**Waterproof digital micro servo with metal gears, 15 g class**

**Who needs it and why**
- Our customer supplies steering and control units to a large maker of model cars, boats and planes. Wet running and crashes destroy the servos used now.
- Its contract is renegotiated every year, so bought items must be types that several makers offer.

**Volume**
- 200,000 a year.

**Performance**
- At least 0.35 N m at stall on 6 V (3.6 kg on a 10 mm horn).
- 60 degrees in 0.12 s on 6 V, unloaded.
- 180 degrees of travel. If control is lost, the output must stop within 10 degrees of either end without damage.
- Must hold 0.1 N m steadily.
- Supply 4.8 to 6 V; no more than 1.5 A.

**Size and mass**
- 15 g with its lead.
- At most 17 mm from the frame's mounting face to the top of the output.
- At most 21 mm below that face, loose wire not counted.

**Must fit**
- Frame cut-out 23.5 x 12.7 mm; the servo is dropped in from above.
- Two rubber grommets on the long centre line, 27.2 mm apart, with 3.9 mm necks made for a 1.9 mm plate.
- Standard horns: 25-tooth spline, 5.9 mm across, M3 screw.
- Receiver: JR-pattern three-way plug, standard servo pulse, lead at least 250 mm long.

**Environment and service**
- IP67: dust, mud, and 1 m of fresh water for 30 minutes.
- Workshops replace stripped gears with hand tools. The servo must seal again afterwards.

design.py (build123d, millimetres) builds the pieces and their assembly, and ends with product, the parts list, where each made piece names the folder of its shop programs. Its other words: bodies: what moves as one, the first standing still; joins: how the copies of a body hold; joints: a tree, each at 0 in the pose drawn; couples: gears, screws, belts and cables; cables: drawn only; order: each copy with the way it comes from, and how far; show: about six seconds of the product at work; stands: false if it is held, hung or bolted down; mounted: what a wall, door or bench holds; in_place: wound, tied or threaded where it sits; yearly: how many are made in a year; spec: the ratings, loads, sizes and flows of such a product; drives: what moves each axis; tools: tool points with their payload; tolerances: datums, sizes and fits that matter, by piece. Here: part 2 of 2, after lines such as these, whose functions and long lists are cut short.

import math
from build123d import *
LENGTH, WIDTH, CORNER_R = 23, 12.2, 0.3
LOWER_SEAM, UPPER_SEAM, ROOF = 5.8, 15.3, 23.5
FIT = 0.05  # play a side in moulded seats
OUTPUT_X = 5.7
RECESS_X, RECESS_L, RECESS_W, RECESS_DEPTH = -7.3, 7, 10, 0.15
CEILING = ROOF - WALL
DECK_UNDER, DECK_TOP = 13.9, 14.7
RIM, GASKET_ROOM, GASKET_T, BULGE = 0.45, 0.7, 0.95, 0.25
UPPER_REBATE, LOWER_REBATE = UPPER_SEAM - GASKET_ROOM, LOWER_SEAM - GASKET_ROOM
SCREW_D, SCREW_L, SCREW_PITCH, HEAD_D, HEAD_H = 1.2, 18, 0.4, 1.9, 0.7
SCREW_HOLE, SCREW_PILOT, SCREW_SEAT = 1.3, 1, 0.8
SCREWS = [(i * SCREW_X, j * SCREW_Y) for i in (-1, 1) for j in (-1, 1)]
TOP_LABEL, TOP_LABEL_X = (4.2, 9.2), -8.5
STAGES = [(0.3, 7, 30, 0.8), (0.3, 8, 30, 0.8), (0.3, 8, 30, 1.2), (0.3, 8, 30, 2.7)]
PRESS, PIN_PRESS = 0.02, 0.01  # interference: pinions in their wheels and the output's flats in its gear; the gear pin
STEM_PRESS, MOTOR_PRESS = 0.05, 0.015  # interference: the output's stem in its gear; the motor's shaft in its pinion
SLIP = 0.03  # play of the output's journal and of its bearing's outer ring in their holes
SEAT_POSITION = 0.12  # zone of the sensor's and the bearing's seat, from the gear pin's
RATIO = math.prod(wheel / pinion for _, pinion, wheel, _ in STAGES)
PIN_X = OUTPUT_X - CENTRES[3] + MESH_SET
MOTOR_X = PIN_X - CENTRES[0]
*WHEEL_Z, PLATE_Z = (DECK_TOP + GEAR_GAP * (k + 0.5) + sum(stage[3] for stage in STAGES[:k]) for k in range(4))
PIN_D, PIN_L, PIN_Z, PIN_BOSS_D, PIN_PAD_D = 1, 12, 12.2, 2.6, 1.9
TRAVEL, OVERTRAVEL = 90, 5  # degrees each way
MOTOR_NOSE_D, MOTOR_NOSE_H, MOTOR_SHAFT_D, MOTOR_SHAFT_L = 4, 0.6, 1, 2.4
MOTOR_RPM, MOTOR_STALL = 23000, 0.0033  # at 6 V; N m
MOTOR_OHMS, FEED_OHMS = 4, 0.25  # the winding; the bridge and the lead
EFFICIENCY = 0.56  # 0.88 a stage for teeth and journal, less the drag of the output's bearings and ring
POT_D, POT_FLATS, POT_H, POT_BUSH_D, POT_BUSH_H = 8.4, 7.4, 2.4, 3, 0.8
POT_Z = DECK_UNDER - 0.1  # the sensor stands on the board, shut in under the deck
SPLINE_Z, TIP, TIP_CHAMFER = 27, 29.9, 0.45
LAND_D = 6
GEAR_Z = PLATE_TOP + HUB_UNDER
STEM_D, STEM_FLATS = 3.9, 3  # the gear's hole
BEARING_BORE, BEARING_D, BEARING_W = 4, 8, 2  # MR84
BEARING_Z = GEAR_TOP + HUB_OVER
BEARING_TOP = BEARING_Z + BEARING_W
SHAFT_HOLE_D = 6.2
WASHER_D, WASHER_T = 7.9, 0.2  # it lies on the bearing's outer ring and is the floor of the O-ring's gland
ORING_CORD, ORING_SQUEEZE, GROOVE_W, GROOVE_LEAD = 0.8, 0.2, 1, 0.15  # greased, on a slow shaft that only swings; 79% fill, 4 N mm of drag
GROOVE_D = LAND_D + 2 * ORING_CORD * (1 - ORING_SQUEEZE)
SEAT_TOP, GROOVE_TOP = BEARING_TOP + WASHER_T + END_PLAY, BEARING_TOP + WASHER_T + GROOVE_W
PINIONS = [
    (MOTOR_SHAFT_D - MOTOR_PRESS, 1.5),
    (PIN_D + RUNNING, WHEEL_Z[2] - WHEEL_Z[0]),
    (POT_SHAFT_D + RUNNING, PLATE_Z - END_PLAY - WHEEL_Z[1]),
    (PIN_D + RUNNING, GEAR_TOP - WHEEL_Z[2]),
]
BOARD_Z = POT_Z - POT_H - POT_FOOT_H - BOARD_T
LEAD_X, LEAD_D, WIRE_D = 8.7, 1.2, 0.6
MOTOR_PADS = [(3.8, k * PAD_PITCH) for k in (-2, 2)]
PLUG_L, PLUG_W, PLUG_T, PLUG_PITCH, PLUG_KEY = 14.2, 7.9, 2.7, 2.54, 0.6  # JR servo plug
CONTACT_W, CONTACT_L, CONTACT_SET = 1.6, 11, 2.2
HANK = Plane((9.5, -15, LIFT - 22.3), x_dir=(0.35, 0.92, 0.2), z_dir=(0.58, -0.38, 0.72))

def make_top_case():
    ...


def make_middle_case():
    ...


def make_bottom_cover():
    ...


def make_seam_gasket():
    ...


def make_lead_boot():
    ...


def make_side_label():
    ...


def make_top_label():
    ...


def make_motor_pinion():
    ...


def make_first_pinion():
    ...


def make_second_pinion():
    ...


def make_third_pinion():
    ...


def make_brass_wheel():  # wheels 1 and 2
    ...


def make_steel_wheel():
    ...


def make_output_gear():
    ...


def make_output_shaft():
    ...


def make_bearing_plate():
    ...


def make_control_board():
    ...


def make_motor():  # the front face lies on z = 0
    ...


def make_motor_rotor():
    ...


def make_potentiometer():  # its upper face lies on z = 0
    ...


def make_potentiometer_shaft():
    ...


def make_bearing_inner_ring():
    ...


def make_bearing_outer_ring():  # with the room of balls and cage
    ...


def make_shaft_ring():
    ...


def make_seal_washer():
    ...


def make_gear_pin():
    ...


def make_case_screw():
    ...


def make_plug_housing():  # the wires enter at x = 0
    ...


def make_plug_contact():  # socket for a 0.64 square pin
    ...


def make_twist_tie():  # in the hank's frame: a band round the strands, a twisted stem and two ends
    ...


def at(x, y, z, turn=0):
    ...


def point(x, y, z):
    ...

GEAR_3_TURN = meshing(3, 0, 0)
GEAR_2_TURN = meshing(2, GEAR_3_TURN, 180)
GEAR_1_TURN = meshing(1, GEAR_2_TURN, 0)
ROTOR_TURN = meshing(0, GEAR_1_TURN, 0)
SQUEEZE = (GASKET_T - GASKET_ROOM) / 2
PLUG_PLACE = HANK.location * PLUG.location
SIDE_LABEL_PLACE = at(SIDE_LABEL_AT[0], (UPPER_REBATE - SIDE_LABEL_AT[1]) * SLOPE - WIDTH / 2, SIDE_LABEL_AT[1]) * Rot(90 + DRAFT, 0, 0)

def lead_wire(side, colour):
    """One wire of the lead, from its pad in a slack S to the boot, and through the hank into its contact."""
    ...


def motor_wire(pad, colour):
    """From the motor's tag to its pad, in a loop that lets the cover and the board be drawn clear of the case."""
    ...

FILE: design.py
if __name__ == "__main__":
    gasket, brass_wheel, screw, contact = make_seam_gasket(), make_brass_wheel(), make_case_screw(), make_plug_contact()
    assembly = Compound(children=[
        at(0, 0, 0) * make_middle_case(),  # Middle case-1
        at(0, 0, 0) * make_top_case(),  # Top case-1
        at(0, 0, 0) * make_bottom_cover(),  # Bottom cover-1
        at(0, 0, UPPER_REBATE - SQUEEZE) * gasket,  # Seam gasket-1
        at(0, 0, LOWER_REBATE - SQUEEZE) * gasket,  # Seam gasket-2
        *[at(x, y, SCREW_SEAT) * Rot(180, 0, 0) * screw for x, y in SCREWS],  # Case screw
        at(MOTOR_X, 0, DECK_UNDER) * make_motor(),  # Motor-1
        at(MOTOR_X, 0, DECK_UNDER) * make_motor_rotor(),  # Motor rotor-1
        at(MOTOR_X, 0, DECK_UNDER + MOTOR_SHAFT_L - PINIONS[0][1], ROTOR_TURN) * make_motor_pinion(),  # Motor pinion-1
        at(PIN_X, 0, PIN_Z) * make_gear_pin(),  # Gear pin-1
        at(PIN_X, 0, WHEEL_Z[0], GEAR_1_TURN) * brass_wheel,  # Brass wheel-1
        at(PIN_X, 0, WHEEL_Z[0], GEAR_1_TURN) * make_first_pinion(),  # First pinion-1
        at(OUTPUT_X, 0, WHEEL_Z[1], GEAR_2_TURN) * brass_wheel,  # Brass wheel-2
        at(OUTPUT_X, 0, WHEEL_Z[1], GEAR_2_TURN) * make_second_pinion(),  # Second pinion-1
        at(PIN_X, 0, WHEEL_Z[2], GEAR_3_TURN) * make_steel_wheel(),  # Steel wheel-1
        at(PIN_X, 0, WHEEL_Z[2], GEAR_3_TURN) * make_third_pinion(),  # Third pinion-1
        at(0, 0, PLATE_Z) * make_bearing_plate(),  # Bearing plate-1
        at(OUTPUT_X, 0, GEAR_Z) * make_output_gear(),  # Output gear-1
        at(OUTPUT_X, 0, PLATE_Z) * make_output_shaft(),  # Output shaft-1
        at(OUTPUT_X, 0, BEARING_Z) * make_bearing_inner_ring(),  # Bearing inner ring-1
        at(OUTPUT_X, 0, BEARING_Z) * make_bearing_outer_ring(),  # Bearing outer ring-1
        at(OUTPUT_X, 0, BEARING_TOP) * make_seal_washer(),  # Seal washer-1
        at(OUTPUT_X, 0, GROOVE_TOP - GROOVE_W / 2) * make_shaft_ring(),  # Shaft ring-1
        at(OUTPUT_X, 0, POT_Z) * make_potentiometer(),  # Potentiometer-1
        at(OUTPUT_X, 0, POT_Z) * make_potentiometer_shaft(),  # Potentiometer shaft-1
        at(0, 0, BOARD_Z) * make_control_board(),  # Control board-1
        at(LEAD_X, 0, 0) * make_lead_boot(),  # Lead boot-1
        SIDE_LABEL_PLACE * make_side_label(),  # Side label-1
        at(TOP_LABEL_X, 0, ROOF - RECESS_DEPTH) * make_top_label(),  # Top label-1
        PLUG_PLACE * make_plug_housing(),  # Plug housing-1
        *[PLUG_PLACE * Pos(CONTACT_SET, k * PLUG_PITCH, 0) * contact for k in (-1, 0, 1)],  # Plug contact
        HANK.location * make_twist_tie(),  # Twist tie-1
    ])

MOTOR = "brushed DC motor 8 x 10 x 12, neodymium magnets, shaft 1, 6 V, 4 ohm, 23000 rpm, 3.3 mN m and 1.5 A at stall"
SENSOR = "servo potentiometer 8.4 mm, 5k linear, 220 degrees, 3 pins and 2 feet, hardened shaft 1.3 with two flats and a slit"
BEARING = "ball bearing MR84, 4 x 8 x 2, 140 N static"
JR_PLUG = "JR servo plug, 3 crimp sockets at 2.54, 3 A"
STALL_TORQUE = round(MOTOR_STALL * MOTOR_OHMS / (MOTOR_OHMS + FEED_OHMS) * RATIO * EFFICIENCY, 3)
ABOVE, BELOW = [0, 0, 1], [0, 0, -1]


def hinge(name, moves, x, z, **more):
    return {"name": name, "type": "hinge", "on": "case", "moves": moves, "at": point(x, 0, z), "axis": ABOVE, **more}


def mesh(stage, follows, drive, between):
    return {"follows": follows, "drive": drive, "ratio": -STAGES[stage][2] / STAGES[stage][1], "between": between}


def put(*copies, way=ABOVE, travel=15):
    return {"put": list(copies), "from": way, "travel": travel}


def limits(x, z, diameter, size, **more):
    return {"at": [x, 0, z], "d": diameter, "size": size, **more}


product = {
    "name": "15 g waterproof digital micro servo",
    "yearly": 200000,
    "pieces": {
        "Top case": {"folder": "top_case", "material": "PBT-GF30", "finish": "black plastic"},
        "Middle case": {"folder": "middle_case", "material": "PBT-GF30", "finish": "black plastic"},
        "Bottom cover": {"folder": "bottom_cover", "material": "PBT-GF30", "finish": "black plastic"},
        "Seam gasket": {"folder": "seam_gasket", "material": "silicone", "finish": "red rubber"},
        "Lead boot": {"folder": "lead_boot", "material": "rubber EPDM", "finish": "black rubber"},
        "Side label": {"folder": "side_label", "material": "PET", "finish": "black plastic"},
        "Top label": {"folder": "top_label", "material": "PET", "finish": "black plastic"},
        "Motor pinion": {"folder": "motor_pinion", "material": "brass C360", "finish": "brass"},
        "Brass wheel": {"folder": "brass_wheel", "material": "brass C260", "finish": "brass"},
        "Steel wheel": {"folder": "steel_wheel", "material": "stainless steel 420", "finish": "steel"},
        "First pinion": {"folder": "first_pinion", "material": "stainless steel 420", "finish": "steel"},
        "Second pinion": {"folder": "second_pinion", "material": "stainless steel 420", "finish": "steel"},
        "Third pinion": {"folder": "third_pinion", "material": "stainless steel 420", "finish": "steel"},
        "Output gear": {"folder": "output_gear", "material": "stainless steel 420", "finish": "steel"},
        "Output shaft": {"folder": "output_shaft", "material": "stainless steel 316", "finish": "stainless steel"},
        "Bearing plate": {"folder": "bearing_plate", "material": "phosphor bronze", "finish": "bronze"},
        "Control board": {"folder": "control_board", "material": "FR4", "finish": "green"},
        "Motor": {"bought": MOTOR, "material": "steel", "finish": "zinc steel", "grams": 2.7},
        "Motor rotor": {"bought": MOTOR, "material": "steel", "finish": "steel", "grams": 0.9},
        "Potentiometer": {"bought": SENSOR, "material": "PBT", "finish": "green plastic", "grams": 0.45},
        "Potentiometer shaft": {"bought": SENSOR, "material": "hardened stainless steel", "finish": "steel", "grams": 0.1},
        "Bearing inner ring": {"bought": BEARING, "material": "bearing steel", "finish": "steel", "grams": 0.11},
        "Bearing outer ring": {"bought": BEARING, "material": "bearing steel", "finish": "steel", "grams": 0.26},
        "Shaft ring": {"bought": f"ORING {LAND_D}x{ORING_CORD}", "material": "rubber NBR", "finish": "black rubber"},
        "Seal washer": {"bought": f"stainless shim washer {SHAFT_HOLE_D} x {WASHER_D} x {WASHER_T}", "material": "stainless steel", "finish": "stainless steel"},
        "Gear pin": {"bought": f"hardened and ground dowel pin {PIN_D} x {PIN_L}, 58 HRC", "material": "hardened steel", "finish": "steel"},
        "Case screw": {"bought": "self-tapping pan head screw 1.2 x 18, cross recess", "material": "stainless steel", "finish": "stainless steel", "grams": 0.16,
                       "threads": [{"male": True, "d": SCREW_D, "pitch": -SCREW_PITCH, "from": [0, 0, -0.7 * SCREW_L], "to": [0, 0, -SCREW_L]}]},
        "Plug housing": {"bought": JR_PLUG, "material": "PA6", "finish": "black plastic", "grams": 0.25},
        "Plug contact": {"bought": JR_PLUG, "material": "phosphor bronze", "finish": "gold", "grams": 0.06},
        "Twist tie": {"bought": "twist tie, gold foil on steel wire", "material": "foil and wire", "finish": "gold", "grams": 0.1},
    },
    "bodies": {
        "case": ["Middle case-1", "Top case-1", "Bottom cover-1"],
        "output": ["Output shaft-1", "Output gear-1", "Bearing inner ring-1", "Potentiometer shaft-1"],
        "gear 3": ["Steel wheel-1", "Third pinion-1"],
        "gear 2": ["Brass wheel-2", "Second pinion-1"],
        "gear 1": ["Brass wheel-1", "First pinion-1"],
        "rotor": ["Motor rotor-1", "Motor pinion-1"],
    },
    "joins": [
        ["Motor pinion-1", "Motor rotor-1", "press"],
        ["First pinion-1", "Brass wheel-1", "press"],
        ["Second pinion-1", "Brass wheel-2", "press"],
        ["Third pinion-1", "Steel wheel-1", "press"],
        ["Output gear-1", "Output shaft-1", "press"],  # on two flats, until its hub clamps the bearing against the shaft's shoulder
        ["Gear pin-1", "Middle case-1", "press"],  # a light fit; the pin is shut in between two blind holes
        ["Motor-1", "Middle case-1", "glue"],
        ["Potentiometer-1", "Control board-1", "solder"],
        ["Lead boot-1", "Bottom cover-1", "glue"],  # squeezed in its slot, with its flange and its wires bedded in sealant
        ["Side label-1", "Middle case-1", "glue"],
        ["Top label-1", "Top case-1", "glue"],
    ],
    "joints": [
        hinge("output", "output", OUTPUT_X, BEARING_Z, range=[-TRAVEL, TRAVEL]),  # the controller's range; the lug meets the ends of the plate's slot 5 degrees beyond it
        hinge("gear 3", "gear 3", PIN_X, WHEEL_Z[2]),
        hinge("gear 2", "gear 2", OUTPUT_X, WHEEL_Z[1]),  # it runs on the sensor's shaft, which turns with the output
        hinge("gear 1", "gear 1", PIN_X, WHEEL_Z[0]),
        hinge("rotor", "rotor", MOTOR_X, DECK_UNDER),
    ],
    "couples": [
        mesh(3, "gear 3", "output", ["Third pinion-1", "Output gear-1"]),
        mesh(2, "gear 2", "gear 3", ["Second pinion-1", "Steel wheel-1"]),
        mesh(1, "gear 1", "gear 2", ["First pinion-1", "Brass wheel-2"]),
        mesh(0, "rotor", "gear 1", ["Motor pinion-1", "Brass wheel-1"]),
    ],
    "drives": [{"joint": "output", "by": ["Motor-1", "Motor rotor-1"], "rated": round(STALL_TORQUE / 3, 3), "peak": STALL_TORQUE,
                "speed": round(MOTOR_RPM * 6 / RATIO), "brake": False}],
    "tools": [{"on": "Output shaft-1", "at": point(OUTPUT_X, 0, TIP), "payload_kg": 3.6}],  # the rating is a torque: this weight on a 10 mm horn, at stall
    # Supply: 4.8 to 6 V, 1.5 A at most, from the receiver by the red and black wires (3 A) to J1; the white wire brings the pulse through R1 to the controller U1.
    # Motor: 1.4 A at stall, by J2 and two wires from the bridge Q1 to Q4 (10 A), whose diagonals U1 switches singly, with a dead time; Q5 and Q6 drive the high sides.
    # Sensor: RV1, soldered into the board by its own pins, its wiper to U1's converter.
    # There is no brake and no stop button: taking the supply away stops the drive. Neutral, range and the cut-off at stall are U1's program, which isn't written here.
    # The lead is a flat one, parted at the boot and the plug; its three wires are drawn singly
    "cables": [
        lead_wire(-1, "black"), lead_wire(0, "red"), lead_wire(1, "white"),
        motor_wire(MOTOR_PADS[0], "black"), motor_wire(MOTOR_PADS[1], "red"),
    ],
    "order": [
        {"group": "motor", "steps": [{"put": ["Motor-1", "Motor rotor-1"]}, put("Motor pinion-1", travel=4)]},
        {"group": "gear 1", "steps": [{"put": ["Brass wheel-1"]}, put("First pinion-1", travel=4)]},
        {"group": "gear 2", "steps": [{"put": ["Brass wheel-2"]}, put("Second pinion-1", travel=4)]},
        {"group": "gear 3", "steps": [{"put": ["Steel wheel-1"]}, put("Third pinion-1", travel=4)]},
        {"group": "output", "steps": [{"put": ["Output shaft-1"]}, put("Bearing inner ring-1", "Bearing outer ring-1", way=BELOW, travel=8), put("Output gear-1", way=BELOW, travel=6),
                                      put("Seal washer-1", travel=8), put("Shaft ring-1", travel=8)]},
        {"group": "board", "steps": [{"put": ["Control board-1"]}, put("Potentiometer-1", "Potentiometer shaft-1", travel=4)]},  # the motor's two wires are soldered in first; then programmed and set to neutral
        {"group": "middle", "steps": [{"put": ["Middle case-1"]}, put("@motor", way=BELOW), put("Gear pin-1", travel=10)]},
        {"put": ["Bottom cover-1"]},
        put("Lead boot-1"),  # the lead's parted end is pushed through it and sealed from inside; it never has to slide again
        put("Seam gasket-2", travel=8),
        put("@board", travel=8),  # the lead's three ends are soldered from above, beside the sensor
        put("@middle", travel=25),  # the motor's wires are soldered to its tags while it is held above the cover
        put("Seam gasket-1"),
        put("@gear 1"), put("@gear 2"), put("@gear 3"), put("Bearing plate-1"), put("@output"),  # greased, with the sensor and the stop lug at mid-travel
        put("Top case-1", travel=18),  # it slides over ring, washer and bearing while the plate carries the output
        put(*(f"Case screw-{k + 1}" for k in range(len(SCREWS))), way=BELOW, travel=25),
        put("Side label-1", way=[0, -1, 0], travel=5), put("Top label-1", travel=8),
        {"put": ["Plug housing-1", "Plug contact-1", "Plug contact-2", "Plug contact-3"], "from": [1, 0, 0], "travel": 20},  # crimped and latched
        {"put": ["Twist tie-1"], "in_place": "tied"},
    ],
    "show": [{"move": {"output": TRAVEL}, "seconds": 1.2}, {"move": {"output": -TRAVEL}, "seconds": 2}, {"move": {"output": TRAVEL / 2}, "seconds": 1.2},
             {"move": {"output": -TRAVEL / 2}, "seconds": 0.9}, {"move": {"output": 0}, "seconds": 0.7}],
    # The seats that set the gears' centres and the shaft ring's squeeze are placed from the gear pin's, and the output's press fit is held closely.
    "tolerances": {
        "Middle case": {"datums": [[(LENGTH - RIM) / 2, 0, UPPER_SEAM], [PIN_X, 0, PIN_Z + 1]],
                        "features": [limits(PIN_X, PIN_Z + 1, PIN_D - PIN_PRESS, [-0.01, 0.05]),
                                     limits(OUTPUT_X, DECK_UNDER + 0.5, POT_BUSH_D + FIT, [-0.03, 0.04], position=SEAT_POSITION)]},
        "Top case": {"datums": [[(LENGTH - RIM) / 2, 0, UPPER_SEAM], [PIN_X, 0, CEILING + 1]],
                     "features": [limits(PIN_X, CEILING + 1, PIN_D, [-0.02, 0.04]),
                                  limits(OUTPUT_X, CEILING + 1, BEARING_D + SLIP, [-0.03, 0.055], position=SEAT_POSITION),
                                  limits(OUTPUT_X, GROOVE_TOP - GROOVE_W / 2, GROOVE_D, [-0.06, 0.025])]},
        "Output gear": {"features": [limits(0, 1, STEM_D, [0, 0.025])]},
        "Output shaft": {"features": [limits(0, 2, STEM_D + STEM_PRESS, "h7")]},
    },
    "stands": False,
    "mounted": ["Top case-1"],
    "spec": {"grams": 15, "volts": 6, "watts": 9, "ip": 67,
             "loads": [{"joint": "output", "newton_metres": 0.35}]},
}
